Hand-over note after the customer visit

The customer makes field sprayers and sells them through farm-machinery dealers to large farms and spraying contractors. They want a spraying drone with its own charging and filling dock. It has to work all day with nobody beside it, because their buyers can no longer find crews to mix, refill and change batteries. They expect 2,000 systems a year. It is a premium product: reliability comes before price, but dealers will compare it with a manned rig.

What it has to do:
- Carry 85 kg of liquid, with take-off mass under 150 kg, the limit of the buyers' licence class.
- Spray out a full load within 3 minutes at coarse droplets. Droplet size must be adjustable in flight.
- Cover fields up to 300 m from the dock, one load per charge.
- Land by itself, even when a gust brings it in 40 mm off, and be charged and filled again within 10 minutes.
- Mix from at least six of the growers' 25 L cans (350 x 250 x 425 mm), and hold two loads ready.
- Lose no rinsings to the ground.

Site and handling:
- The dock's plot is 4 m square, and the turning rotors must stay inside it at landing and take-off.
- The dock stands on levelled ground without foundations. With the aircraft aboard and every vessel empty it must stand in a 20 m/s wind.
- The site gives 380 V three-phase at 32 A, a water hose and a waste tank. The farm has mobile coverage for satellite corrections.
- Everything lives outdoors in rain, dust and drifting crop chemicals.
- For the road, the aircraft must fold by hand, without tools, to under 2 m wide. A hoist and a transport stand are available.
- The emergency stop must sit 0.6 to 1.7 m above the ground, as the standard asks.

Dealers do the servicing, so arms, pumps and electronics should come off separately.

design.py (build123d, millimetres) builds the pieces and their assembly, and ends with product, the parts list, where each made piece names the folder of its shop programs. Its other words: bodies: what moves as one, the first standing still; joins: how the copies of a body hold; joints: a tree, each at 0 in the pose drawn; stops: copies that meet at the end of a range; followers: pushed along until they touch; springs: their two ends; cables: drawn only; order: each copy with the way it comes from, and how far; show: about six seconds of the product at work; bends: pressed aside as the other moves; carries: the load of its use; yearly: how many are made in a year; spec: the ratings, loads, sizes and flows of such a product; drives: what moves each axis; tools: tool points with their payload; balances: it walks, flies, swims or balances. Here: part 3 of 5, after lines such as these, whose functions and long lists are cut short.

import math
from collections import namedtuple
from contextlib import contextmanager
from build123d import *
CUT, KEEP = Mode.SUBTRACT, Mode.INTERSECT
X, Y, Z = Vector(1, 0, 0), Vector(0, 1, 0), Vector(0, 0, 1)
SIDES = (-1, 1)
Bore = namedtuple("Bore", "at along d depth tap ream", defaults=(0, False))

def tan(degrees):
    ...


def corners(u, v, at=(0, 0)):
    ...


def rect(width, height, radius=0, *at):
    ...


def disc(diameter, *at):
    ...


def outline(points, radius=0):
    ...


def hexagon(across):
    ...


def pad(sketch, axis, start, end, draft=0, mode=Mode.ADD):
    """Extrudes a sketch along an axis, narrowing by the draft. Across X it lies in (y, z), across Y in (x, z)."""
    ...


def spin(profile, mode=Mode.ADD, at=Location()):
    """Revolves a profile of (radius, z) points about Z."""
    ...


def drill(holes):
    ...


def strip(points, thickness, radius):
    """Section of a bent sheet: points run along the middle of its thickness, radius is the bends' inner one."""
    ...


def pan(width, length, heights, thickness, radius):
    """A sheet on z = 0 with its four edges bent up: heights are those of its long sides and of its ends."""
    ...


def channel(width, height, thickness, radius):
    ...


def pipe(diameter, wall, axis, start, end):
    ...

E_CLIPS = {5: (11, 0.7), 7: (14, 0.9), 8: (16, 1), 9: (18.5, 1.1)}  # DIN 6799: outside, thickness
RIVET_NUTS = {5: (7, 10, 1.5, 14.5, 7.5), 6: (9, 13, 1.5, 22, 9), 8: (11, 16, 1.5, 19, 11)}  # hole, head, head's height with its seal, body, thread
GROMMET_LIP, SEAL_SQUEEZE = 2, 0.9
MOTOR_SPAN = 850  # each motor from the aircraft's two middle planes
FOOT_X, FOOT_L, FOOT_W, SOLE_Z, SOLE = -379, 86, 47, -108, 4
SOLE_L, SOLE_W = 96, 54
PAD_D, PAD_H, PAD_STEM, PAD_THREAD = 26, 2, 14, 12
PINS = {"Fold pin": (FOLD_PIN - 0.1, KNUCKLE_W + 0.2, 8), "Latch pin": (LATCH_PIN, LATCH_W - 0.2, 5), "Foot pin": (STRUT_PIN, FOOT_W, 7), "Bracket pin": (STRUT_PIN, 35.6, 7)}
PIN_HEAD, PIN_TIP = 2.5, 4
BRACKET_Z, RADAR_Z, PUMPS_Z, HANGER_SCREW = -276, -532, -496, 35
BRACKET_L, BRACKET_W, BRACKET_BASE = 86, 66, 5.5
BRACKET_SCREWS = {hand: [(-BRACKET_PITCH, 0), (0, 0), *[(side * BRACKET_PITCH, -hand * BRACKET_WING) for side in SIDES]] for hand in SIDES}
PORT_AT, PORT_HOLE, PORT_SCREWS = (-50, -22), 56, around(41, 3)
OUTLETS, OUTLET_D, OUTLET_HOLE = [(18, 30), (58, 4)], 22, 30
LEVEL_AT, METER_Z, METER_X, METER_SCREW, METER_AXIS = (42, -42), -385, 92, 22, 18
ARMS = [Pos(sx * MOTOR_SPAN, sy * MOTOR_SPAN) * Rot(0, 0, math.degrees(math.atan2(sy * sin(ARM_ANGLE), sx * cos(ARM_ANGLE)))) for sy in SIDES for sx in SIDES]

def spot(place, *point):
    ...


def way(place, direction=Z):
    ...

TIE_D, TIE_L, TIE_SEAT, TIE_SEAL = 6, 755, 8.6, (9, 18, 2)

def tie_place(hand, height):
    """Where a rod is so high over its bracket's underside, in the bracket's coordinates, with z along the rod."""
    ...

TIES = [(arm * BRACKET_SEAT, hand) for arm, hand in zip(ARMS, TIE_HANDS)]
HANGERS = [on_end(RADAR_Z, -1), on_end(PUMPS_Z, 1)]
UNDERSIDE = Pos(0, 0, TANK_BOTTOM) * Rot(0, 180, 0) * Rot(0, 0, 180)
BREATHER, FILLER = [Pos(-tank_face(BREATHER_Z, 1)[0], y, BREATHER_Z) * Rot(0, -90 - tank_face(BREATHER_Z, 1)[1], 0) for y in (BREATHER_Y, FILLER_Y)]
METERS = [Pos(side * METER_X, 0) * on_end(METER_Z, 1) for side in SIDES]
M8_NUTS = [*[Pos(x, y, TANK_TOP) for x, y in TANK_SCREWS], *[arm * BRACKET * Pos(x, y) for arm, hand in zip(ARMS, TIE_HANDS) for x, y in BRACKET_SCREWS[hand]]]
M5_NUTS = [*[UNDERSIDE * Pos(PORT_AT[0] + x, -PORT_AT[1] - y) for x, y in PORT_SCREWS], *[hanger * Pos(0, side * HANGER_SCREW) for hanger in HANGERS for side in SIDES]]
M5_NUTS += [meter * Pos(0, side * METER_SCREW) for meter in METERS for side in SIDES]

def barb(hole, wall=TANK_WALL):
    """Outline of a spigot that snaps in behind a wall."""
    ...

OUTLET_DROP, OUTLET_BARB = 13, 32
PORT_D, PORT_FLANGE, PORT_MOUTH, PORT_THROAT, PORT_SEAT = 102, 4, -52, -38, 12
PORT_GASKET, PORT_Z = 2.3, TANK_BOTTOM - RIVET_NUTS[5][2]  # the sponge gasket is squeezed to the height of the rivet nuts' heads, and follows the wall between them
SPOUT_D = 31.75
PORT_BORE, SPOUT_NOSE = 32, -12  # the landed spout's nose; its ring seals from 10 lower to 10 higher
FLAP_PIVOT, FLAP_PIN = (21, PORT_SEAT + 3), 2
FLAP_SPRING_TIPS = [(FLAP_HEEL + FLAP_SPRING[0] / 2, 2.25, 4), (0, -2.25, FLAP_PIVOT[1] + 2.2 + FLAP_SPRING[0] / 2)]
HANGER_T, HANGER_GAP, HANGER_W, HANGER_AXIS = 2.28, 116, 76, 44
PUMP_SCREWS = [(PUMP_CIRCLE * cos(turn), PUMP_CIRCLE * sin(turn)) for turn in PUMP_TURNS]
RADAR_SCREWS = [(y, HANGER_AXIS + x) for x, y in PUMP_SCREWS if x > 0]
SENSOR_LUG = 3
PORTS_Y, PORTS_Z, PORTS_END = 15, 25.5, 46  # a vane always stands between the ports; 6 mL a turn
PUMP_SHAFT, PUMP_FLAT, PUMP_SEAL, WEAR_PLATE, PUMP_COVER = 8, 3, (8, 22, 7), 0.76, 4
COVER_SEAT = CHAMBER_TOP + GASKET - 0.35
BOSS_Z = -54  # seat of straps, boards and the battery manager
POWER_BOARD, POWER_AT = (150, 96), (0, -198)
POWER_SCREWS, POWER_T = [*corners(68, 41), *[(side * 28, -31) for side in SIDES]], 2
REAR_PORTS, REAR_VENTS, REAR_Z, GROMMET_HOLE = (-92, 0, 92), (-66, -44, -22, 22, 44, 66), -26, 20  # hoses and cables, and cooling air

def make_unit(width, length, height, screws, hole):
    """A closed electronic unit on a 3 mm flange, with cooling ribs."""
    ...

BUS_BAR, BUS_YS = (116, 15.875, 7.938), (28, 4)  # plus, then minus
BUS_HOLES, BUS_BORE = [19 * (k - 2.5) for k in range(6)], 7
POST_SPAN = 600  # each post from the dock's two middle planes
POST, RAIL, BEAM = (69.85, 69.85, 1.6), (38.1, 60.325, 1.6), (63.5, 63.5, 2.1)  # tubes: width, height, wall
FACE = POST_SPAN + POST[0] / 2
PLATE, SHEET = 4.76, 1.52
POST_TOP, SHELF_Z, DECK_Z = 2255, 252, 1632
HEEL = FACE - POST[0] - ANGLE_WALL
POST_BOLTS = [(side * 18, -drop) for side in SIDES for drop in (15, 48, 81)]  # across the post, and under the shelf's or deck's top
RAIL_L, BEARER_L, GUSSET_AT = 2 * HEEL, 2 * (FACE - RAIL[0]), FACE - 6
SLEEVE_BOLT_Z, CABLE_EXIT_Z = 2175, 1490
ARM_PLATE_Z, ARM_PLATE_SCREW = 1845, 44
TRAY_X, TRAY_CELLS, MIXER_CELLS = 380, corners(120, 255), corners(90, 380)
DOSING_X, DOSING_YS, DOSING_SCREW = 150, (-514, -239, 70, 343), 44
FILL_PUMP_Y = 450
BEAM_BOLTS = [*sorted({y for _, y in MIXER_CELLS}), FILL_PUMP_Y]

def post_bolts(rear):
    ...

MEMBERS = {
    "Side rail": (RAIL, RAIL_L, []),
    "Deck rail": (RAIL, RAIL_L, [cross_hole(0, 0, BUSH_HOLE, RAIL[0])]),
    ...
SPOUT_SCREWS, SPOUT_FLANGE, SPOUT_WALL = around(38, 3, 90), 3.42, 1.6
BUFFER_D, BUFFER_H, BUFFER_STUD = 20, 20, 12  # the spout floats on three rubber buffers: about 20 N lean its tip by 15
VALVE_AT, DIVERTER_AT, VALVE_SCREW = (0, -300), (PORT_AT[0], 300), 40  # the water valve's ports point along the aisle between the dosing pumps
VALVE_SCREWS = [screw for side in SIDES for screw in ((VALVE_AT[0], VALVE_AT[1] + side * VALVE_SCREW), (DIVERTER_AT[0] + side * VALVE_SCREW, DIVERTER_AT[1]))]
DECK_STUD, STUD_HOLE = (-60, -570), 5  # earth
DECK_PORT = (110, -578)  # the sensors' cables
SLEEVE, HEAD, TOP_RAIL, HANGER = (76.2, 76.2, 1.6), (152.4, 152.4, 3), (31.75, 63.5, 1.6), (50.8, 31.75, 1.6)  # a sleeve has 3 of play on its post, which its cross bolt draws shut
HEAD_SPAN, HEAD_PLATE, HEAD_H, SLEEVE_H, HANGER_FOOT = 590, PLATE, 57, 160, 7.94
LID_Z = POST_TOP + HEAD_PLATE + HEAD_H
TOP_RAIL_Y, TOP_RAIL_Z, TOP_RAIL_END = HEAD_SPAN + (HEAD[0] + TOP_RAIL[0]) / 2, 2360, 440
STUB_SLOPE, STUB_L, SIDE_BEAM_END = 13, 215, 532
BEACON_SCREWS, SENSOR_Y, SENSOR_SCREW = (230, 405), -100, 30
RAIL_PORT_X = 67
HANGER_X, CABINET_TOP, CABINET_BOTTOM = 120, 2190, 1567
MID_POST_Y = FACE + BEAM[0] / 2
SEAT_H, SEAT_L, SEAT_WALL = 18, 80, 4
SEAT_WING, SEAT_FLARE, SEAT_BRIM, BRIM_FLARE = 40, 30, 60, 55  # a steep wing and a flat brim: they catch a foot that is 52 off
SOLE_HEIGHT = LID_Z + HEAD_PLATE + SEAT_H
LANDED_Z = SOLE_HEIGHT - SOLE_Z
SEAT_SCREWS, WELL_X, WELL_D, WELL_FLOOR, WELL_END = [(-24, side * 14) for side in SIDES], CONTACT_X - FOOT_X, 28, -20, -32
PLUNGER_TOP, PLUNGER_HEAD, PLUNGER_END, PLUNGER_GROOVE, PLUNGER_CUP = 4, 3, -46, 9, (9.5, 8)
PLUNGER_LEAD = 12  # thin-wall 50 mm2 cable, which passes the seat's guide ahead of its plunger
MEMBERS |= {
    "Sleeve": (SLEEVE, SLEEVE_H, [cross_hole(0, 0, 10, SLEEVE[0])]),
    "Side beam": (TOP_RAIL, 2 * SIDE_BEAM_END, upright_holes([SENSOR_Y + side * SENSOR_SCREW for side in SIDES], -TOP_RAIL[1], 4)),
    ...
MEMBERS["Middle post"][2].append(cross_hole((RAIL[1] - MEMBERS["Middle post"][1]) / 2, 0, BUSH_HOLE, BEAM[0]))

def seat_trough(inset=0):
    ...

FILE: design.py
def make_landing_seat():
    """A trough along the arm, with the foot's sole on z = 0. Four of them, in four directions, centre the aircraft."""
    well = (WELL_X, 0)
    with BuildPart() as ribs:  # they prop the wings on the head's lid
        pad(rect(3.4, 3 * SOLE_W, 0, *[(k * 30, 0) for k in (-1, 0, 1)]), Z, SEAT_WING, -SEAT_H, 0.5)
        brim = SOLE_W / 2 + SEAT_WING * tan(SEAT_FLARE) + 1.5
        pad(Sketch() + [outline([(side * y, z) for y, z in ((SOLE_W / 2 - 1, -SEAT_H), (SOLE_W / 2 + 7, -SEAT_H), (brim + 3, SEAT_WING - 1), (brim, SEAT_WING - 1), (SOLE_W / 2 - 1, -SEAT_WALL))]) for side in SIDES], X, -SEAT_L, SEAT_L, mode=KEEP)
    with BuildPart() as seat:
        pad(seat_trough(SEAT_WALL), X, -SEAT_L, SEAT_L)
        pad(rect(SEAT_L, 3 * SOLE_W + 4), Z, SEAT_BRIM, -SEAT_H, 0.75, KEEP)
        add(ribs.part)
        pad(rect(SEAT_L - 2.4, SOLE_W + 2, 3), Z, -SEAT_WALL, -SEAT_H, 1)
        pad(rect(SEAT_L - 9, SOLE_W - 5, 1), Z, -SEAT_H, -SEAT_WALL, 1, CUT)
        pad(seat_trough(), X, -SEAT_L, SEAT_L, mode=CUT)
        pad(disc(WELL_D + 7.5, well), Z, -SEAT_WALL, WELL_FLOOR - 3.5, 1)
        pad(disc(PAD_THREAD + 7, well), Z, WELL_FLOOR - 3.5, WELL_END, 1)
        pad(disc(16, *SEAT_SCREWS), Z, -SEAT_WALL, -SEAT_H, 1)
        pad(disc(WELL_D, well), Z, 0, WELL_FLOOR, 1, CUT)
        pad(disc(PAD_THREAD + 0.45, well), Z, WELL_FLOOR, WELL_END, 0.6, CUT)
        pad(disc(10.4, *SEAT_SCREWS), Z, 0, 4 - SEAT_H, 1, CUT)
        pad(disc(5.6, *SEAT_SCREWS), Z, 4 - SEAT_H, -SEAT_H, 1, CUT)
    return seat.part


def make_contact_plunger():
    r, neck, under, past = PAD_THREAD / 2, PLUNGER_GROOVE / 2, PLUNGER_TOP - PLUNGER_HEAD, WELL_END - E_CLIPS[PLUNGER_GROOVE][1] - 0.05
    with BuildPart() as plunger:
        spin([(0, PLUNGER_TOP), (PAD_D / 2 - 1, PLUNGER_TOP), (PAD_D / 2, PLUNGER_TOP - 1), (PAD_D / 2, under), (r, under), (r, WELL_END), (neck, WELL_END), (neck, past), (r, past), (r, PLUNGER_END + 0.5), (r - 0.5, PLUNGER_END), (0, PLUNGER_END)])
        drill([Bore((0, 0, PLUNGER_END), Z, *PLUNGER_CUP)])  # its 50 mm2 lead is soldered in on the bench
    return plunger.part


# Sensors hang under the top rails; z = 0 is the rail's underside.
def make_beacon():
    span = BEACON_SCREWS[1] - BEACON_SCREWS[0]
    with BuildPart() as beacon:
        pad(rect(span + 30, 31, 6) - disc(5.2, (-span / 2, 0), (span / 2, 0)), Z, 0, -3)
        pad(rect(span - 16, 44, 6), Z, -3, -30, 12)
        pad(disc(12, (-30, 0), (30, 0)), Z, -30, -56, 6)  # aerials
    return beacon.part


def make_dock_camera():
    with BuildPart() as camera:
        pad(disc(34, (24, 0)), Z, 0, -34)
        fillet(camera.edges().group_by(Axis.Z)[0], 14)
        pad(rect(50, 20, 8, (15, 0)) - disc(5.2), Z, 0, -3)
    return camera.part


def make_weather_sensor():
    with BuildPart() as sensor:
        pad(rect(2 * SENSOR_SCREW + 20, 31, 4) - disc(5.2, (-SENSOR_SCREW, 0), (SENSOR_SCREW, 0)), Z, 0, -3)
        pad(strip([(0, -2), (0, -60), (24, -140), (72, -140)], 20, 6), X, -14, 14)
        pad(disc(42, (0, 80)), Z, -90, -215)
    return sensor.part


# ---------------------------------------------------------------- Dock: cabinet
# Its pieces are drawn on its back: x across, y up

CABINET_W, CABINET_D, CABINET_H, CABINET_BEND = 330, 95, CABINET_TOP - CABINET_BOTTOM, 2
CABINET_SEAM, DOOR_LIP = 113 - CABINET_H / 2, 26
DOOR_SCREWS, TERMINAL_SCREWS, LIP_SCREW_Z = (CABINET_SEAM + 40, CABINET_H / 2 - 40), (30 - CABINET_H / 2, CABINET_SEAM - 30), CABINET_D - 16
DISPLAY, DISPLAY_Y = (74, 41), -112
SOUNDER_AT, SWITCH_AT, SWITCH_HOLE = (150, 36), (-230, 36), 22.3  # the stop switch is 1.65 m above the ground
CABINET_SEAL, CORNER_BAR, SEAM_BAR = (4, 2.9), 6.35, (25.4, 3)  # foam: free and fitted
CABINET_RIM = CABINET_D - SHEET - CABINET_SEAL[1]
CHARGER_AT, CHARGER_SCREWS = (14, 95), corners(105, 160)
CONTROLLER_AT, CONTROLLER_SCREWS = (-45, -134), corners(90, 36)
CONTACTOR_AT, CONTACTOR_SCREWS = (108, -129), [(0, side * 48) for side in SIDES]
GROMMET_Z = 30  # all cables leave through the floor, each in a grommet that grips it
CABINET_PORTS = {  # x, z and the cable's diameter
    "charge 1": (-135, GROMMET_Z, PLUNGER_LEAD), "charge 2": (135, GROMMET_Z, PLUNGER_LEAD), "dosing 1": (-105, GROMMET_Z, 7), "dosing 2": (105, GROMMET_Z, 7), "earth": (45, GROMMET_Z, 4),
    "valves": (75, GROMMET_Z, 7), "fill pump": (75, 62, 7), "sensors 1": (-105, 62, 7), "sensors 2": (105, 62, 7), "stop 1": (-135, 62, 7), "stop 2": (45, 62, 7)}
GLAND_X, GLAND = -62, 25  # the mains cable's gland, M25 x 1.5
BODY_STUDS, DOOR_STUD, COVER_STUD = [(x, -290) for x in (-36, -20, 20, 36)], (-125, -170), (0, -270)  # earth: mains, cover, door, deck
VENT, VENT_YS = (88, 9), [first + 13 * k for first, count in ((-34, 7), (162, 6)) for k in range(count)]  # only over the charger's sealed air duct, and under its rain hood
CABINET_BOLT_Y = DECK_Z - RAIL[1] / 2 - (CABINET_TOP + CABINET_BOTTOM) / 2
UNIT_SCREWS = [(at[0] + x, at[1] + y) for at, screws in ((CHARGER_AT, CHARGER_SCREWS), (CONTROLLER_AT, CONTROLLER_SCREWS), (CONTACTOR_AT, CONTACTOR_SCREWS)) for x, y in screws]


def make_cabinet_body():
    with BuildPart() as body:
        pan(CABINET_W - 2 * SHEET, CABINET_H, (CABINET_RIM, CABINET_RIM), SHEET, CABINET_BEND)
        pad(disc(4.5, *UNIT_SCREWS) + disc(STUD_HOLE, *BODY_STUDS) + disc(9, (0, CABINET_BOLT_Y)), Z, 0, SHEET, mode=CUT)
        pad(rect(*VENT, 3, *[(CHARGER_AT[0] + side * 50, y) for side in SIDES for y in VENT_YS]), Z, 0, SHEET, mode=CUT)
        pad(disc(3.4, *[(y, LIP_SCREW_Z) for y in (*DOOR_SCREWS, *TERMINAL_SCREWS)]), X, -CABINET_W, CABINET_W, mode=CUT)
        pad(disc(SWITCH_HOLE, SWITCH_AT, SOUNDER_AT), X, -CABINET_W, 0, mode=CUT)
        pad(disc(9, *[(side * HANGER_X, TOP_RAIL_Y - FACE) for side in SIDES]), Y, 0, CABINET_H, mode=CUT)
        pad(disc(GROMMET_HOLE, *[port[:2] for port in CABINET_PORTS.values()]) + disc(GLAND + 0.2, (GLAND_X, GROMMET_Z)), Y, 0, -CABINET_H, mode=CUT)
    return body.part


CABINET_INSIDE, CORNER_ENDS = (CABINET_W - 4 * SHEET, CABINET_H - 2 * SHEET), (SHEET + CABINET_BEND, CABINET_RIM)


def make_corner_bar():
    """It is welded into the open corner of the cabinet's walls, and shuts it."""
    with BuildPart() as bar:
        pad(rect(CORNER_BAR, CORNER_BAR), Z, *CORNER_ENDS)
    return bar.part


def make_seam_bar():
    with BuildPart() as bar:
        pad(rect(*SEAM_BAR), X, -CABINET_INSIDE[0] / 2, CABINET_INSIDE[0] / 2)
    return bar.part


def make_cabinet_seal():
    """It lies on the walls' rim, and behind the seam between door and cover."""
    width, top = CABINET_W - 2 * SHEET - 1, CABINET_H / 2
    with BuildPart() as seal:
        windows = [rect(width - 20, high - low, 4, (0, (high + low) / 2)) for low, high in ((10 - top, CABINET_SEAM - 10), (CABINET_SEAM + 10, top - 10))]
        pad(rect(width, CABINET_H, 2) - windows, Z, CABINET_RIM, CABINET_RIM + CABINET_SEAL[0])
    return seal.part


def cabinet_front(start, end, screws, stud):
    """Drawn on its outer face, with z pointing into the cabinet."""
    pad(channel(CABINET_W, DOOR_LIP, SHEET, CABINET_BEND), Y, start, end)
    pad(disc(4.8, *[(y, CABINET_D - LIP_SCREW_Z) for y in screws]), X, -CABINET_W, CABINET_W, mode=CUT)
    pad(disc(STUD_HOLE, stud), Z, 0, SHEET, mode=CUT)


def make_cabinet_door():
    """Its top lip laps over the cabinet's roof; the three bends stop short of the corners."""
    top, relief = CABINET_H / 2 + 0.3 + SHEET, SHEET + CABINET_BEND + 0.5
    with BuildPart() as door:
        pad(strip([(top - 2 * relief, SHEET / 2), (top - SHEET / 2, SHEET / 2), (top - SHEET / 2, DOOR_LIP)], SHEET, CABINET_BEND), X, relief - CABINET_W / 2, CABINET_W / 2 - relief)
        cabinet_front(CABINET_SEAM + 0.5, top - relief, DOOR_SCREWS, DOOR_STUD)
        pad(rect(DISPLAY[0] + 0.6, DISPLAY[1] + 0.6, 2, (0, DISPLAY_Y)), Z, 0, SHEET, mode=CUT)
    return door.part


def make_terminal_cover():
    with BuildPart() as cover:
        cabinet_front(-CABINET_H / 2, CABINET_SEAM - 0.5, TERMINAL_SCREWS, COVER_STUD)
    return cover.part


def make_charger():
    """Its own fans draw air in through the lower half of its back, and blow it out through the upper."""
    with BuildPart() as charger:
        add(make_unit(250, 300, 78, CHARGER_SCREWS, 4.8))
        pad(rect(220, 96, 4, (0, -90), (0, 100)), Z, 0, 25, mode=CUT)
    return charger.part


HOOD_FLANGE = 3


def make_rain_hood():
    """It lies behind the cabinet's back. Each of its two cowls is open below only."""
    with BuildPart() as hood:
        pad(rect(240, 340, 6) - disc(4.5, *CHARGER_SCREWS), Z, 0, -HOOD_FLANGE)
        for y in (-90, 95):
            pad(outline([(y - 52, 0), (y + 54, 0), (y + 40, -50), (y - 52, -50)]), X, -100, 100)
            pad(outline([(y - 53, -HOOD_FLANGE), (y + 51, -HOOD_FLANGE), (y + 38, -48), (y - 53, -48)]), X, -98, 98, mode=CUT)
            pad(rect(192, 94, 0, (0, y + 2)), Z, 0, -HOOD_FLANGE, mode=CUT)
    return hood.part


def make_cable_gland():
    with BuildPart() as gland:
        pad(hexagon(30), Z, 0, 19)
        spin([(8.5, -9), (GLAND / 2, -9), (GLAND / 2, 19), (14.4, 19), (14, 24), (10, 30), (7, 30), (7, 8), (8.5, 8)])
        pad(disc(14), Z, 0, 19, mode=CUT)
    return gland.part


def make_stud(d, length):
    with BuildPart() as stud:
        spin([(0, 0), (d / 2, 0), (d / 2, length - 0.6), (d / 2 - 0.6, length), (0, length)])
    return stud.part


EARTH_LUG = (1.7, 18.25, 2.75)  # its palm's thickness, and how far out and up its barrel's mouth lies


def make_earth_lug():
    thickness, length, height = EARTH_LUG
    palm, barrel = 9.5, 8
    with BuildPart() as lug:
        pad(disc(palm) + rect(palm / 2, palm, 0, (palm / 4, 0)) - disc(5.3), Z, 0, thickness)
        with BuildSketch(Plane.YZ.offset(palm / 2)):
            add(rect(palm, thickness, 0.2 * thickness, (0, thickness / 2)))
        with BuildSketch(Plane.YZ.offset(length - barrel)):
            add(rect(2 * height, 2 * height, height - 0.02, (0, height)))
        loft()
        pad(disc(2 * height, (0, height)), X, length - barrel, length)
        pad(disc(3.8, (0, height)), X, length, length - barrel, mode=CUT)
        pad(disc(1.6, (length - barrel + 1.3, 0)), Z, height, 2 * height, mode=CUT)  # shows that the wire is home
    return lug.part


def make_display():
    with BuildPart() as display:
        pad(rect(*DISPLAY, 2), Z, 0, SHEET)
        pad(rect(DISPLAY[0] + 20, DISPLAY[1] + 16, 2), Z, SHEET, 14)
    return display.part


def make_stop_switch():
    with BuildPart() as switch:
        pad(rect(64, 60, 6), Z, 0, 8)
        pad(disc(56) - disc(46), Z, 8, 26)  # guard
        pad(disc(40), Z, 8, 24)
        pad(disc(22), Z, 0, -12)
        pad(rect(14, 14), Z, -12, -40)
    return switch.part


def make_sounder():
    with BuildPart() as sounder:
        pad(rect(64, 60, 6), Z, 0, 8)
        pad(disc(54), Z, 8, 26, 10)
        pad(disc(22), Z, 0, -12)
        pad(rect(14, 14), Z, -12, -24)
    return sounder.part


# ---------------------------------------------------------------- Dock: liquids

CELL_D, CELL_H, CELL_STUD, CELL_SEAT = 50, 48, 18, RIVET_NUTS[8][2]
MIXER, MIXER_WALL, FLAT_CELL_H, FLAT_CELL_STUD = (270, 1020, 954), 8, 20, 7  # it is filled to 190 L, 750 deep
MIXER_TRAY_T, MIXER_TRAY_H, MIXER_GAP, TRAY_PAD = 3.04, 40, 2, 7.94  # the tray bears the whole floor, and stands on the load cells
MIXER_TRAY_Z = SHELF_Z + BEAM[1] + FLAT_CELL_H + TRAY_PAD
MIXER_Z = MIXER_TRAY_Z + MIXER_TRAY_T
MIXER_TIES, MIXER_TIE_D = [(side * y, 250) for side in SIDES for y in (100, 270)], 70  # moulded tunnels tie the long walls together behind the cans
MIXER_INLET_X, MIXER_OUTLET, RISER_D = 70, 44, 32
MIXER_WATER, MIXER_LID_AT, MIXER_LID_HOLE, MIXER_DRAIN_Y = (0, -470), (0, -125), 92, 300
MIXER_OUTLETS = [(0, FILL_PUMP_Y), (0, MIXER_DRAIN_Y)]
MIXER_SCREWS = [(side * 60, 23) for side in SIDES]  # y, z in each long wall: they hold the empty mixer in its tray against the wind, and leave its ends free to grow
MIXER_NUTS = [Plane((side * MIXER[0] / 2, y, z), z_dir=side * X).location for side in SIDES for y, z in MIXER_SCREWS]
MIXER_HOLES = [
    *[Bore(place.position, -way(place), RIVET_NUTS[6][0], MIXER_WALL + 2) for place in MIXER_NUTS],
    *[Bore((side * MIXER_INLET_X, max(y, -470), MIXER[2]), -Z, 13, MIXER_WALL + 2) for side in SIDES for y in DOSING_YS],
    *[Bore((x, y, MIXER[2]), -Z, 32, MIXER_WALL + 2) for x, y in (MIXER_WATER, (DIVERTER_AT[0], DIVERTER_AT[1] - 20))],  # water, and stirring
    Bore((*MIXER_LID_AT, MIXER[2]), -Z, MIXER_LID_HOLE, MIXER_WALL + 2),
    *[Bore((x, y, 0), Z, MIXER_OUTLET, MIXER_WALL + 2) for x, y in MIXER_OUTLETS],
]
TRAY_PAD_HOLES = [Bore((0, 0, TRAY_PAD), -Z, 8, TRAY_PAD + 5, TRAY_PAD + 3)]


def mixer_skin(inset):
    width, length, height = MIXER
    half, depth = width / 2 - inset, 35
    with BuildSketch() as plan:
        RectangleRounded(2 * half, length - 2 * inset, 40 - inset)
        add(rect(2 * depth + 2 * inset, 46 + 2 * inset, 16 + inset, (-width / 2, 0), (width / 2, 0)), mode=CUT)  # grooves stiffen the long walls
        fillet(plan.vertices().filter_by(lambda v: abs(v.Y) < 40 and abs(v.X) > half - 0.1), 18 - inset)
    with BuildPart() as tunnel:
        waist, mouth = MIXER_TIE_D / 2 - 10 + inset, MIXER_TIE_D / 2 + inset
        spin([(0, -half - 5), (mouth + 20, -half - 5), (mouth + 20, -half), (mouth, -half), (waist, 0), (mouth, half), (mouth + 20, half), (mouth + 20, half + 5), (0, half + 5)])
        fillet(tunnel.edges().filter_by(GeomType.CIRCLE).filter_by(lambda e: abs(e.radius - mouth) < 0.01), 12 - inset)
    with BuildPart() as skin:
        pad(plan.sketch, Z, inset, height - inset)
        fillet(skin.edges().group_by(Axis.Z)[0] + skin.edges().group_by(Axis.Z)[-1], 12 - inset)
        add([Pos(0, y, z) * Rot(0, 90, 0) * tunnel.part for y, z in MIXER_TIES], mode=CUT)
    return skin.part


def make_mixer():
    with BuildPart() as mixer:
        add(mixer_skin(0))
        add(mixer_skin(MIXER_WALL), mode=CUT)
        drill(MIXER_HOLES)
    return mixer.part

def make_mixer_tray():
    with BuildPart() as tray:
        pan(MIXER[0] + 2 * (MIXER_TRAY_T + MIXER_GAP), MIXER[1] + 2 * MIXER_TRAY_T + 10, (MIXER_TRAY_H, MIXER_TRAY_H / 2), MIXER_TRAY_T, 3)
        pad(disc(MIXER_OUTLET + 22, *MIXER_OUTLETS), Z, 0, MIXER_TRAY_T, mode=CUT)
        pad(disc(7, *[(y, MIXER_TRAY_T + z) for y, z in MIXER_SCREWS]), X, -MIXER[0], MIXER[0], mode=CUT)
    return tray.part


def make_tray_pad(cut=False):
    with BuildPart() as foot:
        pad(rect(70, 50, 6), Z, 0, TRAY_PAD)
        if not cut:
            drill(TRAY_PAD_HOLES)
    return foot.part


def make_mixer_lid():
    r = MIXER_LID_HOLE / 2
    with BuildPart() as lid:
        spin([(r - 4, -14), (r - 1, -14), *barb(MIXER_LID_HOLE, MIXER_WALL), (r + 10, 0), (r + 10, 4), (r + 5, 4), (r + 5, 14), (r + 3, 16), (0, 16), (0, 13), (r - 4, 13)])
    return lid.part


MIXER_TAIL, DRAIN_COCK = 24, 70


def mixer_tail(length):
    """A tail that snaps into its sealing grommet, level with the floor."""
    r, inside = RISER_D / 2, -MIXER_WALL - 2 * GROMMET_LIP
    spin([(r - 3, inside - 1), *barb(RISER_D, -inside), (r + 4, 0), (r + 4, 3), (r, 3), (r, length), (r - 3, length)])


def make_mixer_outlet():
    with BuildPart() as outlet:
        mixer_tail(MIXER_TAIL)
    return outlet.part


def make_drain_cock():
    with BuildPart() as cock:
        mixer_tail(DRAIN_COCK + 20)
        pad(rect(46, 46, 8), Z, 30, DRAIN_COCK)
        pad(disc(14, (0, 50)), Y, 0, 34)
        pad(rect(18, 70, 6, (0, 76)), Y, 34, 40)  # lever
    return cock.part


def make_load_cell():
    with BuildPart() as cell:
        spin([(0, -CELL_STUD), (4, -CELL_STUD), (4, 0), (17, 0), (17, 3), (CELL_D / 2, 3), (CELL_D / 2, CELL_H - 14), (17, CELL_H - 12), (17, CELL_H), (4, CELL_H), (4, CELL_H - 14), (0, CELL_H - 14)])
    return cell.part


def make_flat_load_cell():
    with BuildPart() as cell:
        spin([(0, 14), (4, 14), (4, 0), (CELL_D / 2, 0), (CELL_D / 2, FLAT_CELL_H - 2), (10, FLAT_CELL_H - 2), (10, FLAT_CELL_H), (4, FLAT_CELL_H), (4, FLAT_CELL_H + FLAT_CELL_STUD), (0, FLAT_CELL_H + FLAT_CELL_STUD)])
    return cell.part


TRAY, TRAY_T = (364, 1040, 20), 2.28
CAN, CAN_YS, CAN_NECK = (350, 250, 425), [255 * (k - 1.5) for k in range(4)], (-138, 345)


def make_can_tray():
    with BuildPart() as tray:
        pan(TRAY[0], TRAY[1], (TRAY[2], TRAY[2]), TRAY_T, 3)
        pad(disc(9, *TRAY_CELLS), Z, 0, TRAY_T, mode=CUT)
    return tray.part


def make_can():
    def skin(inset):
        half, top, shoulder = CAN[0] / 2 - inset, CAN[2] - inset, CAN_NECK[1] - inset
        with BuildPart() as solid:
            pad(rect(2 * half, CAN[1] - 2 * inset, 44 - inset), Z, inset, top)
            fillet(solid.edges().filter_by(Plane.XY), 36 - inset)
            pad(disc(76 + 2 * inset, (CAN_NECK[0], 0)) + rect(60, 76 + 2 * inset, 0, (CAN_NECK[0] - 30, 0)), Z, shoulder, CAN[2], mode=CUT)
            pad(disc(50 - 2 * inset, (CAN_NECK[0], 0)), Z, shoulder - 10, CAN_NECK[1] + 20)
        return solid.part

    with BuildPart() as can:
        add(skin(0))
        add(skin(2), mode=CUT)
    return can.part


def make_can_cap():
    """With its suction lance and the level gauge's plug."""
    with BuildPart() as cap:
        spin([(0, 44), (9, 44), (10, 38), (28, 38), (30, 36), (30, 2), (25, 2), (25, 20), (6, 20), (6, 12 - CAN_NECK[1]), (0, 12 - CAN_NECK[1])])
        pad(disc(22, (0, 32)), X, -20, -92)
    return cap.part


DOSING_DROP, DOSING_BARB = 130, 15


def make_dosing_pump():
    with BuildPart() as pump:
        pad(rect(RAIL[0], 2 * DOSING_SCREW + 16, 6) - disc(5.2, (0, -DOSING_SCREW), (0, DOSING_SCREW)), Z, 0, -3)
        spin([(0, -3), (34, -3), (38, -8), (38, -52), (30, -58), (30, -92), (24, -112), (0, -112)])
        pad(disc(9, (-DOSING_BARB, 0), (DOSING_BARB, 0)), Z, -112, -DOSING_DROP)
    return pump.part


def make_water_valve():
    with BuildPart() as valve:
        pad(rect(2 * VALVE_SCREW + 20, 40, 5), Z, 0, -80)
        pad(disc(44, (0, -92)), X, -100, 100)
        pad(disc(58, (0, -92)), X, -60, -10)  # flow meter
        pad(disc(5, (-VALVE_SCREW, 0), (VALVE_SCREW, 0)), Z, 0, -12, mode=CUT)
    return valve.part


DIVERTER_DROP = 180


def make_diverter_valve():
    """It takes the fill pump's flow at +y, and sends it on to the spout or down into the mixer."""
    with BuildPart() as valve:
        pad(rect(2 * VALVE_SCREW + 20, 70, 8), Z, 0, -110)
        pad(disc(30), Z, -110, -DIVERTER_DROP)
        pad(disc(62, (0, -DIVERTER_DROP)), Y, -36, 36)
        pad(disc(RISER_D, (0, -DIVERTER_DROP)), Y, -70, 70)
        pad(disc(25), Z, -DIVERTER_DROP, -DIVERTER_DROP - 60)
        pad(disc(5, (-VALVE_SCREW, 0), (VALVE_SCREW, 0)), Z, 0, -12, mode=CUT)
    return valve.part


FILL_PUMP_DROP, PUMP_INLET = 205, 24  # a soft bellows joins the inlet to the mixer, so that no weight passes the load cells


def make_fill_pump():
    beam = MIXER_CELLS[-1][0]
    with BuildPart() as pump:
        pad(rect(2 * beam + 30, 50, 8) - disc(9, (-beam, 0), (beam, 0)), Z, 0, -4)
        spin([(0, -FILL_PUMP_DROP), (20, -FILL_PUMP_DROP), (30, 30 - FILL_PUMP_DROP), (30, -70), (44, -60), (44, 0), (RISER_D / 2, 0), (RISER_D / 2, PUMP_INLET), (RISER_D / 2 - 3, PUMP_INLET), (RISER_D / 2 - 3, -30), (0, -30)])
        pad(disc(RISER_D, (0, -32)), Y, 30, 70)
    return pump.part


TIP_L, TIP_CONE, TIP_NOSE, TIP_BORE, TIP_SPIGOT = 30, 7, 21, 18, 4  # its cone finds the port's bore
TIP_RING, TIP_GROOVE, TIP_RING_Z = (26, 3.5), (26.5, 4.8), 19
TIP_TOP = LANDED_Z + PORT_Z + SPOUT_NOSE - DECK_Z - SHEET  # from the deck's top
SPOUT_ENDS, TIP_FIT = (-70, TIP_TOP - TIP_L), SPOUT_D - 2 * SPOUT_WALL - 0.3


def make_spout():
    with BuildPart() as spout:
        pipe(SPOUT_D, SPOUT_WALL, Z, *SPOUT_ENDS)
    return spout.part


def make_spout_tip():
    r, bore, fit = SPOUT_D / 2, TIP_BORE / 2, TIP_FIT / 2
    with BuildPart() as tip:
        spin([(bore, -TIP_SPIGOT), (fit, -TIP_SPIGOT), (fit, 0), (r, 0), (r, TIP_L - TIP_CONE), (TIP_NOSE / 2, TIP_L), (bore, TIP_L)])
        pad(disc(2 * SPOUT_D) - disc(TIP_GROOVE[0]), Z, TIP_RING_Z - TIP_GROOVE[1] / 2, TIP_RING_Z + TIP_GROOVE[1] / 2, mode=CUT)
    return tip.part


def make_spout_flange():
    with BuildPart() as flange:
        pad(disc(96) - disc(SPOUT_D + 0.2) - disc(5.5, *SPOUT_SCREWS), Z, BUFFER_H, BUFFER_H + SPOUT_FLANGE)
    return flange.part


def make_spout_buffer():
    with BuildPart() as cushion:
        spin([(0, -BUFFER_STUD), (2.5, -BUFFER_STUD), (2.5, 0), (BUFFER_D / 2, 0), (BUFFER_D / 2, BUFFER_H), (2.5, BUFFER_H), (2.5, BUFFER_H - 8), (0, BUFFER_H - 8)])
    return cushion.part


# A funnel stands under each atomiser of the landed aircraft. The lines are rinsed with the discs at rest, whose whole rim lies 23 or more inside the mouth.
FUNNEL_AT, FUNNEL_D, FUNNEL_RIM, FUNNEL_NECK, FUNNEL_WALL = (900, MOTOR_SPAN, 2135), 210, 40, -106, 2.5
DRAIN_D, DRAIN_WALL, DRAIN_BEND, DRAIN_SOCKET = 25.4, 1.6, 45, 20
DRAIN_Y = POST_SPAN - POST[1] / 2 - PLATE - DRAIN_D / 2


def make_funnel():
    r, tube_r, end, wall = FUNNEL_D / 2, DRAIN_D / 2, FUNNEL_NECK - DRAIN_SOCKET, FUNNEL_WALL
    with BuildPart() as funnel:
        spin([(r, 0), (r - 0.6, -FUNNEL_RIM), (tube_r + 3.4, FUNNEL_NECK), (tube_r + 3, end), (tube_r + 0.35, end), (tube_r + 0.05, FUNNEL_NECK), (tube_r - 1.9, FUNNEL_NECK), (tube_r - 1.8, FUNNEL_NECK + 2), (tube_r + 1.6, FUNNEL_NECK + 2), (r - 0.6 - wall, 1.3 - FUNNEL_RIM), (r - wall, 0)])
    return funnel.part


def drain_path(side):
    x, y, top = FUNNEL_AT
    return [Vector(side * u, v, z) for u, v, z in ((x, y, top + FUNNEL_NECK), (x, y, 1972), (POST_SPAN + 70, DRAIN_Y, ARM_PLATE_Z + 35), (POST_SPAN - 50, DRAIN_Y, ARM_PLATE_Z - 25))]


def make_funnel_arm(side):
    points = drain_path(side)
    with BuildPart() as arm:
        with BuildLine():
            FilletPolyline(*points, radius=DRAIN_BEND)
        with BuildSketch(Plane.XY.offset(points[0].Z)):
            with Locations((points[0].X, points[0].Y)):
                Circle(DRAIN_D / 2)
                Circle(DRAIN_D / 2 - DRAIN_WALL, mode=CUT)
        sweep()
    return arm.part


def make_arm_plate():
    with BuildPart() as plate:
        pad(rect(62, 2 * ARM_PLATE_SCREW + 24, 6) - disc(9, (0, -ARM_PLATE_SCREW), (0, ARM_PLATE_SCREW)), Z, 0, PLATE)
    return plate.part


# ---------------------------------------------------------------- Where each copy stands, in the order of assembly

HOVER, BANK = 1105, -3
AIRCRAFT = Pos(0, 0, LANDED_Z + HOVER) * Rot(0, BANK, 0)
ROTOR_PHASES, ROTOR_HANDS = (25, 20, 15, 15), (-1, 1, 1, -1)  # front left, front right, rear left, rear right
FOLD_DOWN, LATCH_OPEN, BLADE_SWING, FLAP_OPEN, CONTACT_TRAVEL = 92, 11, (-99.5, 98), 48, PLUNGER_TOP + PAD_H
HERE, FLIP = Location(), Rot(180, 0, 0)
PLACES, BODIES, STEPS = {}, {"dock": []}, [[]]
JOINS, JOINTS, STOPS, SPRINGS, DRIVES, FOLLOWERS, BENDS = [], [], [], [], [], [], []


class Station:
    """A frame in which copies are placed, and the body that carries them."""

    def __init__(self, frame, body):
        self.frame, self.body = frame, body

    def at(self, place=HERE, body=None):
        return Station(self.frame * place, body or self.body)

    def spot(self, *point):
        return [round(v, 3) for v in spot(self.frame, *point)]

    def way(self, direction):
        return [round(v, 5) for v in way(self.frame, Vector(direction).normalized())]

    def put(self, piece, *places, way=Z, travel=40, unit=False):
        """Fits copies, each from the way given in its own coordinates. unit: it comes with the piece before it."""
        names = []
        for place in places or [HERE]:
            PLACES.setdefault(piece, []).append(self.frame * place)
            names.append(f"{piece}-{len(PLACES[piece])}")
            direction, last = self.at(place).way(way), STEPS[-1][-1] if STEPS[-1] else {}
            if unit or len(names) > 1 and last["from"] == direction:
                last["put"].append(names[-1])
            else:
                STEPS[-1].append({"put": [names[-1]], "from": direction, "travel": travel})
        BODIES.setdefault(self.body, []).extend(names)
        return names if len(places) > 1 else names[0]

    def screw(self, piece, *places):
        return self.put(piece, *places, travel=float(piece.rpartition("x")[2]) + 1)

    @contextmanager
    def group(self, name, way=Z, travel=40):
        STEPS.append([])
        yield
        steps = STEPS.pop()
        STEPS[-1] += [{"group": name, "steps": steps}, {"put": ["@" + name], "from": self.way(way), "travel": travel}]

    def joint(self, name, kind, point, axis, **more):
        JOINTS.append({"name": name, "type": kind, "on": self.body, "moves": name, "at": self.spot(*point), "axis": self.way(axis), **more})
        return self.at(body=name)

    def pin(self, piece, x, z, clip_from=-Z):
        """A headed pin along y, and its clip."""
        _, grip, groove = PINS[piece]
        pin = self.put(piece, facing((x, grip / 2, z), Y), travel=grip + PIN_TIP + 1)
        join("snap", pin, self.put(f"E-clip {groove}", Plane((x, -grip / 2, z), x_dir=-clip_from, z_dir=-Y).location, way=-X, travel=12))
        return pin


def facing(point, direction):
    return Plane(point, z_dir=direction).location


def level(points, z, direction=Z):
    return [facing((x, y, z), direction) for x, y in points]


def join(kind, first, *others):
    JOINS.extend([first, other, kind] for names in others for other in ([names] if isinstance(names, str) else names))


def drive(joint, fixed, moving, rated, peak, rpm):
    DRIVES.append({"joint": joint, "by": [fixed, moving], "rated": rated, "peak": peak, "speed": 6 * rpm})


CORNERS = [(sx, sy) for sy in SIDES for sx in SIDES]
ALONG_Y, UPRIGHT = Rot(0, 0, 90), Rot(0, -90, 0)
CABINET = Plane((0, -FACE, (CABINET_TOP + CABINET_BOTTOM) / 2), x_dir=X, z_dir=-Y).location
CABINET_FRONT = Pos(0, 0, CABINET_D) * Rot(0, 180, 0)
SEATS = [arm * Pos(FOOT_X, 0, SOLE_HEIGHT) for arm in ARMS]
PLUNGERS, PADS = [], []


def weld_frame(dock, top, end_rail, bearer, bearer_xs):
    """Four corner angles, four rails and the bearers between them."""
    rails, mid, edge = {}, top - RAIL[1] / 2, FACE - RAIL[0] / 2
    rails["x", -1] = dock.put(end_rail, Pos(0, -edge, mid))
    for sx, sy in ((-1, -1), (1, -1), (-1, 1), (1, 1)):
        if sy > 0:
            rails["y", sx] = dock.put("Side rail", Pos(sx * edge, 0, mid) * ALONG_Y)
        turn = {(1, 1): 0, (-1, 1): 90, (-1, -1): 180, (1, -1): 270}[sx, sy]
        rails[sx, sy] = dock.put("Corner angle" if sx == sy else "Corner angle mirrored", Pos(sx * HEEL, sy * HEEL, top) * Rot(0, 0, turn))
    rails["x", 1] = dock.put(end_rail, Pos(0, edge, mid), travel=110)
    for sx, sy in CORNERS:
        join("weld", rails[sx, sy], rails["x", sy], rails["y", sx])
    for sx, sy in CORNERS if top == SHELF_Z else ():
        for rail, at, along in ((rails["x", sy], (sx * HEEL, sy * GUSSET_AT), -sx * X), (rails["y", sx], (sx * GUSSET_AT, sy * HEEL), -sy * Y)):
            join("weld", dock.put("Rail gusset", Plane((*at, top - RAIL[1]), x_dir=along, z_dir=along.cross(Z)).location, way=-Y), rail, rails[sx, sy])
    bearers = dock.put(bearer, *[Pos(x, 0, mid) * ALONG_Y for x in bearer_xs], travel=70)
    for name in bearers:
        join("weld", name, rails["x", -1], rails["x", 1])
    return [rails[key] for key in (("x", -1), ("x", 1), ("y", -1), ("y", 1))], dict(zip(bearer_xs, bearers))


def bolt_frame(dock, top):
    for sy in SIDES:
        dock.screw("Button screw M8x80", *[facing((sx * POST_SPAN + x, sy * FACE, top + z), sy * Y) for sx in SIDES for x, z in POST_BOLTS])


def earth_studs(sheet, name, *points):
    """Pressed-in studs in a sheet whose far face is z = 0, each with a lug and a nut."""
    join("press", name, sheet.put("Stud M5x12", *[Pos(*point) for point in points], way=-Z, travel=13))
    sheet.put("Earth lug", *[Pos(*point, SHEET) * ALONG_Y for point in points], travel=12)
    sheet.put("Lock nut M5", *[Pos(*point, SHEET + EARTH_LUG[0]) for point in points], travel=12)


UNDER_DECK = Pos(*DECK_STUD, DECK_Z + SHEET) * FLIP


def build_base(dock):
    cell_places = [(side * TRAY_X + x, y, SHELF_Z) for side in SIDES for x, y in TRAY_CELLS]
    with dock.group("shelf"):
        rails, bearers = weld_frame(dock, SHELF_Z, "Side rail", "Shelf bearer", sorted({side * TRAY_X + x for side in SIDES for x, _ in TRAY_CELLS}))
        for x in sorted({x for x, _ in MIXER_CELLS}):
            beam = dock.at(Pos(x, 0, SHELF_Z + BEAM[1] / 2) * ALONG_Y)
            bearers[x] = beam.put("Mixer beam")
            join("weld", bearers[x], rails[:2], beam.put("Beam cap", *[Pos(side * (FACE - SHEET), 0) * Rot(0, side * 90, 0) for side in SIDES]))
            join("weld", bearers[x], beam.put("Beam bush", *[Pos(y, 0) for y in BEAM_BOLTS], travel=65))
        for x, y, z in cell_places:
            join("crimp", bearers[x], dock.put("Rivet nut M8", Pos(x, y, z)))
    for k, (sx, sy) in enumerate(CORNERS):
        post = dock.at(Pos(sx * POST_SPAN, sy * POST_SPAN) * Rot(0, 0, 0 if sx < 0 else 180))
        with dock.group(f"post {k + 1}", (sx, sy, 0), 80):
            name = post.put("Rear post" if sy > 0 else "Front post")
            join("weld", name, post.put("Post foot", way=-Z), post.put("Post bush", *[facing((x, 0, z), Y) for x, z in post_bolts(sy > 0)], travel=72))
            join("snap", name, post.put("Grommet", facing((POST[0] / 2, 0, CABLE_EXIT_Z), X)))
    bolt_frame(dock, SHELF_Z)

    dock.put("Fill pump", Pos(0, FILL_PUMP_Y, SHELF_Z), way=-Z, travel=100)
    bolts = [(x, FILL_PUMP_Y) for x, y in MIXER_CELLS if y > 0]
    dock.screw("Button screw M8x80", *level(bolts, SHELF_Z - 4, -Z))
    dock.put("Lock nut M8", *level(bolts, SHELF_Z + BEAM[1]))
    dock.put("Load cell", *[Pos(x, y, z + CELL_SEAT) for x, y, z in cell_places])
    with dock.group("mixer tray"):
        tray = dock.put("Mixer tray", Pos(0, 0, MIXER_TRAY_Z))
        join("weld", tray, dock.put("Tray pad", *level(MIXER_CELLS, MIXER_TRAY_Z - TRAY_PAD), way=-Z))
        dock.put("Flat load cell", *level(MIXER_CELLS, SHELF_Z + BEAM[1]), way=-Z, travel=20)
    dock.screw("Screw M8x75", *level(MIXER_CELLS, SHELF_Z, -Z))
    with dock.group("mixer", Z, 180):
        mixer = dock.put("Mixer", Pos(0, 0, MIXER_Z))
        join("crimp", mixer, dock.at(Pos(0, 0, MIXER_Z)).put("Rivet nut M6", *MIXER_NUTS, travel=28))
        outlet, drain = [dock.at(Pos(*at, MIXER_Z) * FLIP) for at in MIXER_OUTLETS]
        seals = [floor.put("Tank seal") for floor in (outlet, drain)]
        join("snap", mixer, seals)
        join("snap", seals[0], outlet.put("Mixer outlet", Pos(0, 0, GROMMET_LIP), travel=16))
        join("snap", mixer, dock.put("Mixer lid", Pos(*MIXER_LID_AT, MIXER_Z + MIXER[2]), travel=20))
    join("rests", mixer, tray)
    dock.at(Pos(0, 0, MIXER_Z)).screw("Button screw M6x25", *[nut * Pos(0, 0, MIXER_GAP + MIXER_TRAY_T) for nut in MIXER_NUTS])
    join("snap", seals[1], drain.put("Drain cock", Pos(0, 0, GROMMET_LIP), travel=100))
    for side in SIDES:
        tray = dock.at(Pos(side * TRAY_X, 0, SHELF_Z + CELL_SEAT + CELL_H) * Rot(0, 0, 90 - 90 * side))
        name = tray.put("Can tray")
        tray.screw("Button screw M8x12", *level(TRAY_CELLS, TRAY_T))
        for y in CAN_YS:
            can = tray.at(Pos(0, y, TRAY_T))
            join("rests", can.put("Can"), name)
            can.put("Can cap", Pos(CAN_NECK[0], 0, CAN_NECK[1]), travel=360)

    with dock.group("deck", Z, 730):
        rails, _ = weld_frame(dock, DECK_Z, "Deck rail", "Deck bearer", (-DOSING_X, DOSING_X))
        for side, rail in zip(SIDES, rails):
            join("weld", rail, dock.put("Rail bush", facing((0, side * (FACE - RAIL[0] / 2), DECK_Z - RAIL[1] / 2), side * Y)))
        deck = dock.put("Deck", Pos(0, 0, DECK_Z))
        join("weld", deck, rails)
        earth_studs(dock.at(UNDER_DECK), deck, (0, 0))
        join("snap", deck, dock.put("Cable seal 7", *[Pos(side * DECK_PORT[0], DECK_PORT[1], DECK_Z + SHEET) for side in SIDES], travel=10))
        pumps = [(side * DOSING_X, y) for side in SIDES for y in DOSING_YS]
        dock.put("Dosing pump", *[Pos(x, y, DECK_Z - RAIL[1]) for x, y in pumps], way=-Z)
        dock.screw("Tapping screw 4.8x13", *level([(x, y + side * DOSING_SCREW) for x, y in pumps for side in SIDES], DECK_Z - RAIL[1] - 3, -Z))
        dock.put("Water valve", Pos(*VALVE_AT, DECK_Z) * ALONG_Y, way=-Z, travel=200)
        dock.put("Diverter valve", Pos(*DIVERTER_AT, DECK_Z), way=-Z, travel=200)
        dock.screw("Screw M5x10", *level(VALVE_SCREWS, DECK_Z + SHEET))
        spout = dock.at(Pos(*PORT_AT, DECK_Z + SHEET))
        spout.put("Spout buffer", *level(SPOUT_SCREWS, 0), travel=14)
        spout.put("Lock nut M5", *level(SPOUT_SCREWS, -SHEET, -Z))
        with spout.group("spout", Z, 90):
            join("weld", spout.put("Spout"), spout.put("Spout flange", way=-Z, travel=90), spout.put("Spout tip", Pos(0, 0, SPOUT_ENDS[1])))
        spout.screw("Screw M5x10", *level(SPOUT_SCREWS, BUFFER_H + SPOUT_FLANGE))
        spout.put("Spout ring", Pos(0, 0, SPOUT_ENDS[1] + TIP_RING_Z), travel=16)
    bolt_frame(dock, DECK_Z)

    for side in SIDES:
        plate = dock.at(Plane((side * POST_SPAN, POST_SPAN - POST[1] / 2, ARM_PLATE_Z), x_dir=X, z_dir=-Y).location)
        with plate.group(f"funnel {side + 2}", (side, 0, 1), 20):
            name = plate.put("Arm plate")
            arm = dock.put("Right funnel arm" if side > 0 else "Left funnel arm", way=-Y, travel=15)
            join("weld", name, arm)
            join("glue", arm, dock.put("Funnel", Pos(side * FUNNEL_AT[0], *FUNNEL_AT[1:])))
        bolts = [(0, k * ARM_PLATE_SCREW) for k in SIDES]
        plate.put("Button screw M8x90", *level(bolts, PLATE), travel=400)
        plate.put("Lock nut M8", *level(bolts, -POST[1], -Z))


def build_top(dock):
    under, sides = TOP_RAIL_Z - TOP_RAIL[1] / 2, [Rot(0, 0, turn) * Pos(0, -TOP_RAIL_Y) for turn in (0, 180)]  # front, rear
    with dock.group("top ring", Z, 800):
        heads, lids, ends = {}, {}, []
        for k, (sx, sy) in enumerate(CORNERS):
            head, post = dock.at(Pos(sx * HEAD_SPAN, sy * HEAD_SPAN)), dock.at(Pos(sx * POST_SPAN, sy * POST_SPAN, POST_TOP))
            diagonal = math.degrees(math.atan2(sy, sx))
            with dock.group(f"head {k + 1}"):
                floor = head.put("Head floor", Pos(0, 0, POST_TOP) * Rot(0, 0, diagonal - 45))
                sleeve = post.put("Sleeve", Pos(0, 0, -SLEEVE_H / 2) * UPRIGHT, way=-X)
                for name in post.put("Gusset", *[Rot(0, 0, diagonal + turn) * Rot(90, 0, 0) for turn in (0, 180)], way=-Y):
                    join("weld", name, floor, sleeve)
                heads[sx, sy] = head.put("Head box", Pos(0, 0, LID_Z - HEAD_H / 2) * UPRIGHT, way=X)
                lids[sx, sy] = head.put("Head lid", Plane((0, 0, LID_Z + HEAD_PLATE / 2), x_dir=sx * X, z_dir=sx * sy * Z).location, way=sx * sy * Z)
                join("weld", floor, sleeve, heads[sx, sy])
                join("weld", lids[sx, sy], heads[sx, sy])
        rails = []
        for side in sides:
            rail, stubs = dock.at(side * Pos(0, 0, TOP_RAIL_Z)), []
            for turn in (0, 180):
                stub = rail.at(Rot(0, 0, turn) * Pos(TOP_RAIL_END, 0) * Rot(0, STUB_SLOPE, 0))
                stubs.append(stub.put("Rail stub"))
                join("weld", stubs[-1], heads[tuple(int(math.copysign(1, v)) for v in stub.spot(0, 0, 0)[:2])])
                ends.append((stubs[-1], stub.at(Pos(STUB_L, 0))))
            rails.append(rail.put("Top rail", way=-Y))
            join("weld", rails[-1], stubs)
        for sx in SIDES:
            beam = dock.at(Pos(sx * POST_SPAN, 0, LID_Z + HEAD_PLATE + TOP_RAIL[1] / 2) * ALONG_Y)
            name = beam.put("Side beam")
            join("weld", name, lids[sx, -1], lids[sx, 1])
            ends += [(name, beam.at(Rot(0, 0, turn) * Pos(SIDE_BEAM_END, 0))) for turn in (0, 180)]
        for x in (-HANGER_X, HANGER_X):
            hanger = dock.put("Hanger", Plane((x, -TOP_RAIL_Y, (under + CABINET_TOP + HANGER_FOOT) / 2), x_dir=Z, z_dir=Y).location, way=-X)
            join("weld", hanger, rails[0], dock.put("Hanger foot", Pos(x, -TOP_RAIL_Y, CABINET_TOP), way=-Z))
        cap = dock.put("Beam cap", Pos(0, MID_POST_Y, under - SHEET), way=-Z)
        middle = dock.put("Middle post", Pos(0, MID_POST_Y, under - SHEET - MEMBERS["Middle post"][1] / 2) * UPRIGHT, way=-X)
        join("weld", cap, rails[1], middle)
        join("weld", middle, dock.put("Beam bush", facing((0, MID_POST_Y, DECK_Z - RAIL[1] / 2), Y), travel=65))
    for name, side in zip(rails, sides):
        join("snap", name, dock.put("Rail plug", side * facing((RAIL_PORT_X, TOP_RAIL[0] / 2, TOP_RAIL_Z), Y), travel=10))
    for name, end in ends:
        join("press", name, end.put("Tube plug", way=X, travel=16))
    for sx, sy in CORNERS:
        dock.screw("Button screw M8x90", facing((sx * POST_SPAN, sy * (POST_SPAN + SLEEVE[0] / 2), SLEEVE_BOLT_Z), sy * Y))
        dock.put("Lock nut M8", facing((sx * POST_SPAN, sy * (POST_SPAN - SLEEVE[0] / 2), SLEEVE_BOLT_Z), -sy * Y))
    dock.screw("Screw M8x120", facing((0, FACE + BEAM[0], DECK_Z - RAIL[1] / 2), Y))
    dock.put("Lock nut M8", facing((0, FACE - RAIL[0], DECK_Z - RAIL[1] / 2), -Y))

    for k, place in enumerate(SEATS):
        seat = dock.at(place)
        with seat.group(f"seat {k + 1}"):
            name = seat.put("Landing seat")
            well = seat.at(Pos(WELL_X, 0))
            spring = well.put("Contact spring", Pos(0, 0, WELL_FLOOR))
            contact = well.joint(f"contact {k + 1}", "slide", (0, 0, 0), Z, range=[-CONTACT_TRAVEL, 0])
            PLUNGERS.append(contact.put("Contact plunger", travel=60))
            clip = contact.put(f"E-clip {PLUNGER_GROOVE}", Pos(0, 0, WELL_END) * FLIP, way=-X, travel=15)
            join("snap", PLUNGERS[-1], clip)
            SPRINGS.append({"copy": spring, "from": ["dock", well.spot(0, 0, WELL_FLOOR)], "to": [contact.body, well.spot(0, 0, PLUNGER_TOP - PLUNGER_HEAD)]})
            STOPS.append({"joint": contact.body, "at": 0, "between": [clip, name]})
        seat.screw("Screw M5x10", *level(SEAT_SCREWS, 4 - SEAT_H))

    front, rear = [dock.at(side * Pos(0, 0, under)) for side in sides]
    left = dock.at(Pos(-POST_SPAN, SENSOR_Y, LID_Z + HEAD_PLATE) * ALONG_Y)
    for rail, hand in ((front, 1), (rear, -1)):
        rail.put("Beacon", Pos(hand * sum(BEACON_SCREWS) / 2, 0), way=-Z)
        rail.screw("Tapping screw 4.8x13", *level([(hand * x, 0) for x in BEACON_SCREWS], -3, -Z))
    front.put("Dock camera", Pos(-BEACON_SCREWS[0], 0), way=-Z)
    front.screw("Tapping screw 4.8x13", facing((-BEACON_SCREWS[0], 0, -3), -Z))
    left.put("Weather sensor", way=-Z)
    left.screw("Tapping screw 4.8x13", *level([(side * SENSOR_SCREW, 0) for side in SIDES], -3, -Z))


def build_cabinet(box):
    with box.group("cabinet"):
        body = box.put("Cabinet body")
        join("weld", body, box.put("Corner bar", *[Pos(x, y) for x, y in corners(*[(size - CORNER_BAR) / 2 for size in CABINET_INSIDE])], travel=95))
        bar = box.put("Seam bar", Pos(0, CABINET_SEAM, CABINET_RIM - SEAM_BAR[1] / 2), travel=10)
        join("weld", body, bar)
        earth_studs(box, body, *BODY_STUDS)
        for piece, at in (("Charger", CHARGER_AT), ("Dock controller", CONTROLLER_AT), ("Contactor", CONTACTOR_AT)):
            box.put(piece, Pos(*at, SHEET), travel=100)
        box.put("Rain hood", Pos(*CHARGER_AT), way=-Z)
        box.screw("Button screw M4x16", *level(UNIT_SCREWS[:len(CHARGER_SCREWS)], -HOOD_FLANGE, -Z))
        box.screw("Button screw M4x12", *level(UNIT_SCREWS[len(CHARGER_SCREWS):], 0, -Z))
        box.put("Lock nut M4", *level(UNIT_SCREWS, SHEET + 3), travel=100)
    box.screw("Button screw M8x12", *[facing((side * HANGER_X, CABINET_H / 2 - SHEET, TOP_RAIL_Y - FACE), -Y) for side in SIDES])
    box.screw("Screw M8x50", Pos(0, CABINET_BOLT_Y, SHEET))
    box.put("Lock nut M8", facing((0, CABINET_BOLT_Y, -RAIL[0]), -Z))
    for x, z, size in CABINET_PORTS.values():
        join("snap", body, box.put(f"Cable seal {size}", facing((x, -CABINET_H / 2, z), -Y), travel=10))
    for piece, at in (("Stop switch", SWITCH_AT), ("Sounder", SOUNDER_AT)):
        side = box.at(Plane((SHEET - CABINET_W / 2, *at), x_dir=Y, z_dir=-X).location)
        side.put(piece, travel=45)
        side.put("Switch nut", Pos(0, 0, -SHEET) * FLIP)
    gland = box.at(facing((GLAND_X, -CABINET_H / 2, GROMMET_Z), -Y))
    gland.put("Cable gland", travel=12)
    gland.put("Gland nut", Pos(0, 0, -SHEET) * FLIP, travel=12)
    join("glue", box.put("Cabinet seal"), bar)
    front = box.at(CABINET_FRONT)
    with box.group("door"):
        door = front.put("Cabinet door")
        join("glue", door, front.put("Display", Pos(0, DISPLAY_Y)))
        earth_studs(front, door, DOOR_STUD)
    with box.group("terminal cover"):
        earth_studs(front, front.put("Terminal cover"), COVER_STUD)
    box.screw("Tapping screw 4.2x9.5", *[facing((k * CABINET_W / 2, y, LIP_SCREW_Z), k * X) for k in SIDES for y in (*DOOR_SCREWS, *TERMINAL_SCREWS)])


PORT = Pos(*PORT_AT, PORT_Z)
PUMPS = [HANGERS[1] * Plane((0, side * (HANGER_GAP / 2 + HANGER_T), RIVET_NUTS[5][2] + HANGER_AXIS), x_dir=Z, z_dir=side * Y).location for side in SIDES]
*OUTLET_PLACES, LEVEL = [UNDERSIDE * Pos(x, -y, GROMMET_LIP) for x, y in (*OUTLETS, LEVEL_AT)]

def build_tank(air):
    tank = air.put("Tank")
    join("crimp", tank, air.put("Rivet nut M8", *M8_NUTS, travel=25), air.put("Rivet nut M5", *M5_NUTS, travel=20))
    join("snap", tank, air.put("Breather", BREATHER, travel=20))
    gauge = air.at(LEVEL)
    join("snap", gauge.put("Outlet seal", Pos(0, 0, -GROMMET_LIP), travel=10), tank, gauge.put("Level sensor", travel=16))
    for place in METERS:
        meter = air.at(place * Pos(0, 0, RIVET_NUTS[5][2]))
        meter.put("Flow meter")
        meter.screw("Screw M5x16", *level([(0, side * METER_SCREW) for side in SIDES], 3))
    for place in OUTLET_PLACES:
        outlet = air.at(place)
        seal = outlet.put("Outlet seal", Pos(0, 0, -GROMMET_LIP), travel=10)
        join("snap", seal, tank, outlet.put("Outlet", travel=25))
        outlet.put("Hose clip", Plane((0, 11 - OUTLET_BARB, OUTLET_DROP), x_dir=Z, z_dir=-Y).location, travel=16)
    port = air.at(PORT)
    port.put("Port gasket", way=-Z, travel=10)
    with port.group("fill port", -Z, 25):
        name = port.put("Fill port")
        flap = port.joint("fill flap", "hinge", (FLAP_PIVOT[0], 0, FLAP_PIVOT[1]), Y, range=[0, FLAP_OPEN], holds_by="load").put("Fill flap", travel=10)
        spring = port.put("Flap spring", travel=16)
        SPRINGS.append({"copy": spring, "from": [port.body, port.spot(*FLAP_SPRING_TIPS[0])], "to": ["fill flap", port.spot(*FLAP_SPRING_TIPS[1])]})
        join("press", name, port.put("Grooved pin", facing((FLAP_PIVOT[0], -10, FLAP_PIVOT[1]), Y), travel=22))
        STOPS.extend({"joint": "fill flap", "at": at, "between": [flap, name]} for at in (0, FLAP_OPEN))
    port.screw("Screw M5x20", *level(PORT_SCREWS, -PORT_FLANGE, -Z))
    for hanger in HANGERS:
        bracket = air.at(hanger * Pos(0, 0, RIVET_NUTS[5][2]))
        bracket.put("Tank bracket")
        bracket.screw("Screw M5x16", *level([(0, side * HANGER_SCREW) for side in SIDES], HANGER_T))
    radar = air.at(HANGERS[0] * Pos(0, 0, RIVET_NUTS[5][2]))
    radar.put("Imaging radar", travel=60)
    radar.put("Landing sensor", way=-Y)
    radar.screw("Screw M4x12", *[facing((x, -HANGER_GAP / 2 - HANGER_T - SENSOR_LUG, z), -Y) for x, z in RADAR_SCREWS])
    radar.screw("Screw M4x10", *[facing((x, HANGER_GAP / 2 + HANGER_T, z), Y) for x, z in RADAR_SCREWS])
    for k, place in enumerate(PUMPS):
        pump = air.at(place)
        rotor = pump.joint(f"pump {k + 1}", "hinge", (0, 0, 0), Z * SIDES[k])  # each draws at its lower port
        drive(rotor.body, pump.put("Pump motor", way=X, travel=70), shaft := rotor.put("Pump shaft", unit=True), 0.5, 1.5, 3600)
        with pump.group(f"pump body {k + 1}"):
            body = pump.put("Pump body")
            join("press", body, pump.put("Shaft seal", way=-Z, travel=10))
        pump.put("Wear plate")
        hub, impeller = rotor.put("Impeller hub"), rotor.put("Impeller")
        join("press", hub, shaft, impeller)
        BENDS.append([impeller, body])
        pump.put("Pump gasket")
        pump.put("Pump cover")
        pump.screw("Screw M4x55", *level(PUMP_SCREWS, COVER_SEAT + PUMP_COVER))
        pump.put("Hose clip", *[Plane((PORTS_END - 11, side * PORTS_Y, PORTS_Z), x_dir=Z, z_dir=X).location for side in SIDES], travel=16)
    for seat, hand in TIES:
        bracket = air.at(seat)
        bracket.put("Rod seal", Pos(tie_place(hand, -RIVET_NUTS[8][2] / 2).position) * Pos(0, 0, -RIVET_NUTS[8][2] / 2))
        bracket.put("Left strut bracket" if hand > 0 else "Right strut bracket")
        bracket.screw("Screw M8x25", *level(BRACKET_SCREWS[hand], BRACKET_BASE))
    nuts = [seat * tie_place(hand, TIE_SEAT) for seat, hand in TIES]
    air.put(f"Tie rod M{TIE_D}x{TIE_L}", *[Plane(Z * nut.position.Z, z_dir=way(nut)).location * Pos(0, 0, TIE_L / 2) for nut in nuts[:2]], travel=TIE_L + 5)
    air.put("Sealing nut", *nuts, travel=12)
    join("snap", tank, air.put("Filler cap", FILLER, travel=16))


POWER = Pos(*POWER_AT, BOSS_Z)
BUS_TOP, BUS_TAKES = POWER_T + BUS_BAR[2], ["Arm lug", "Arm lug", "Battery lug", "Battery lug", "Arm lug", "Arm lug"]


def lug_place(pole, hole):
    return Pos(BUS_HOLES[hole], BUS_YS[pole], BUS_TOP) * Rot(0, 0, 180 * pole)
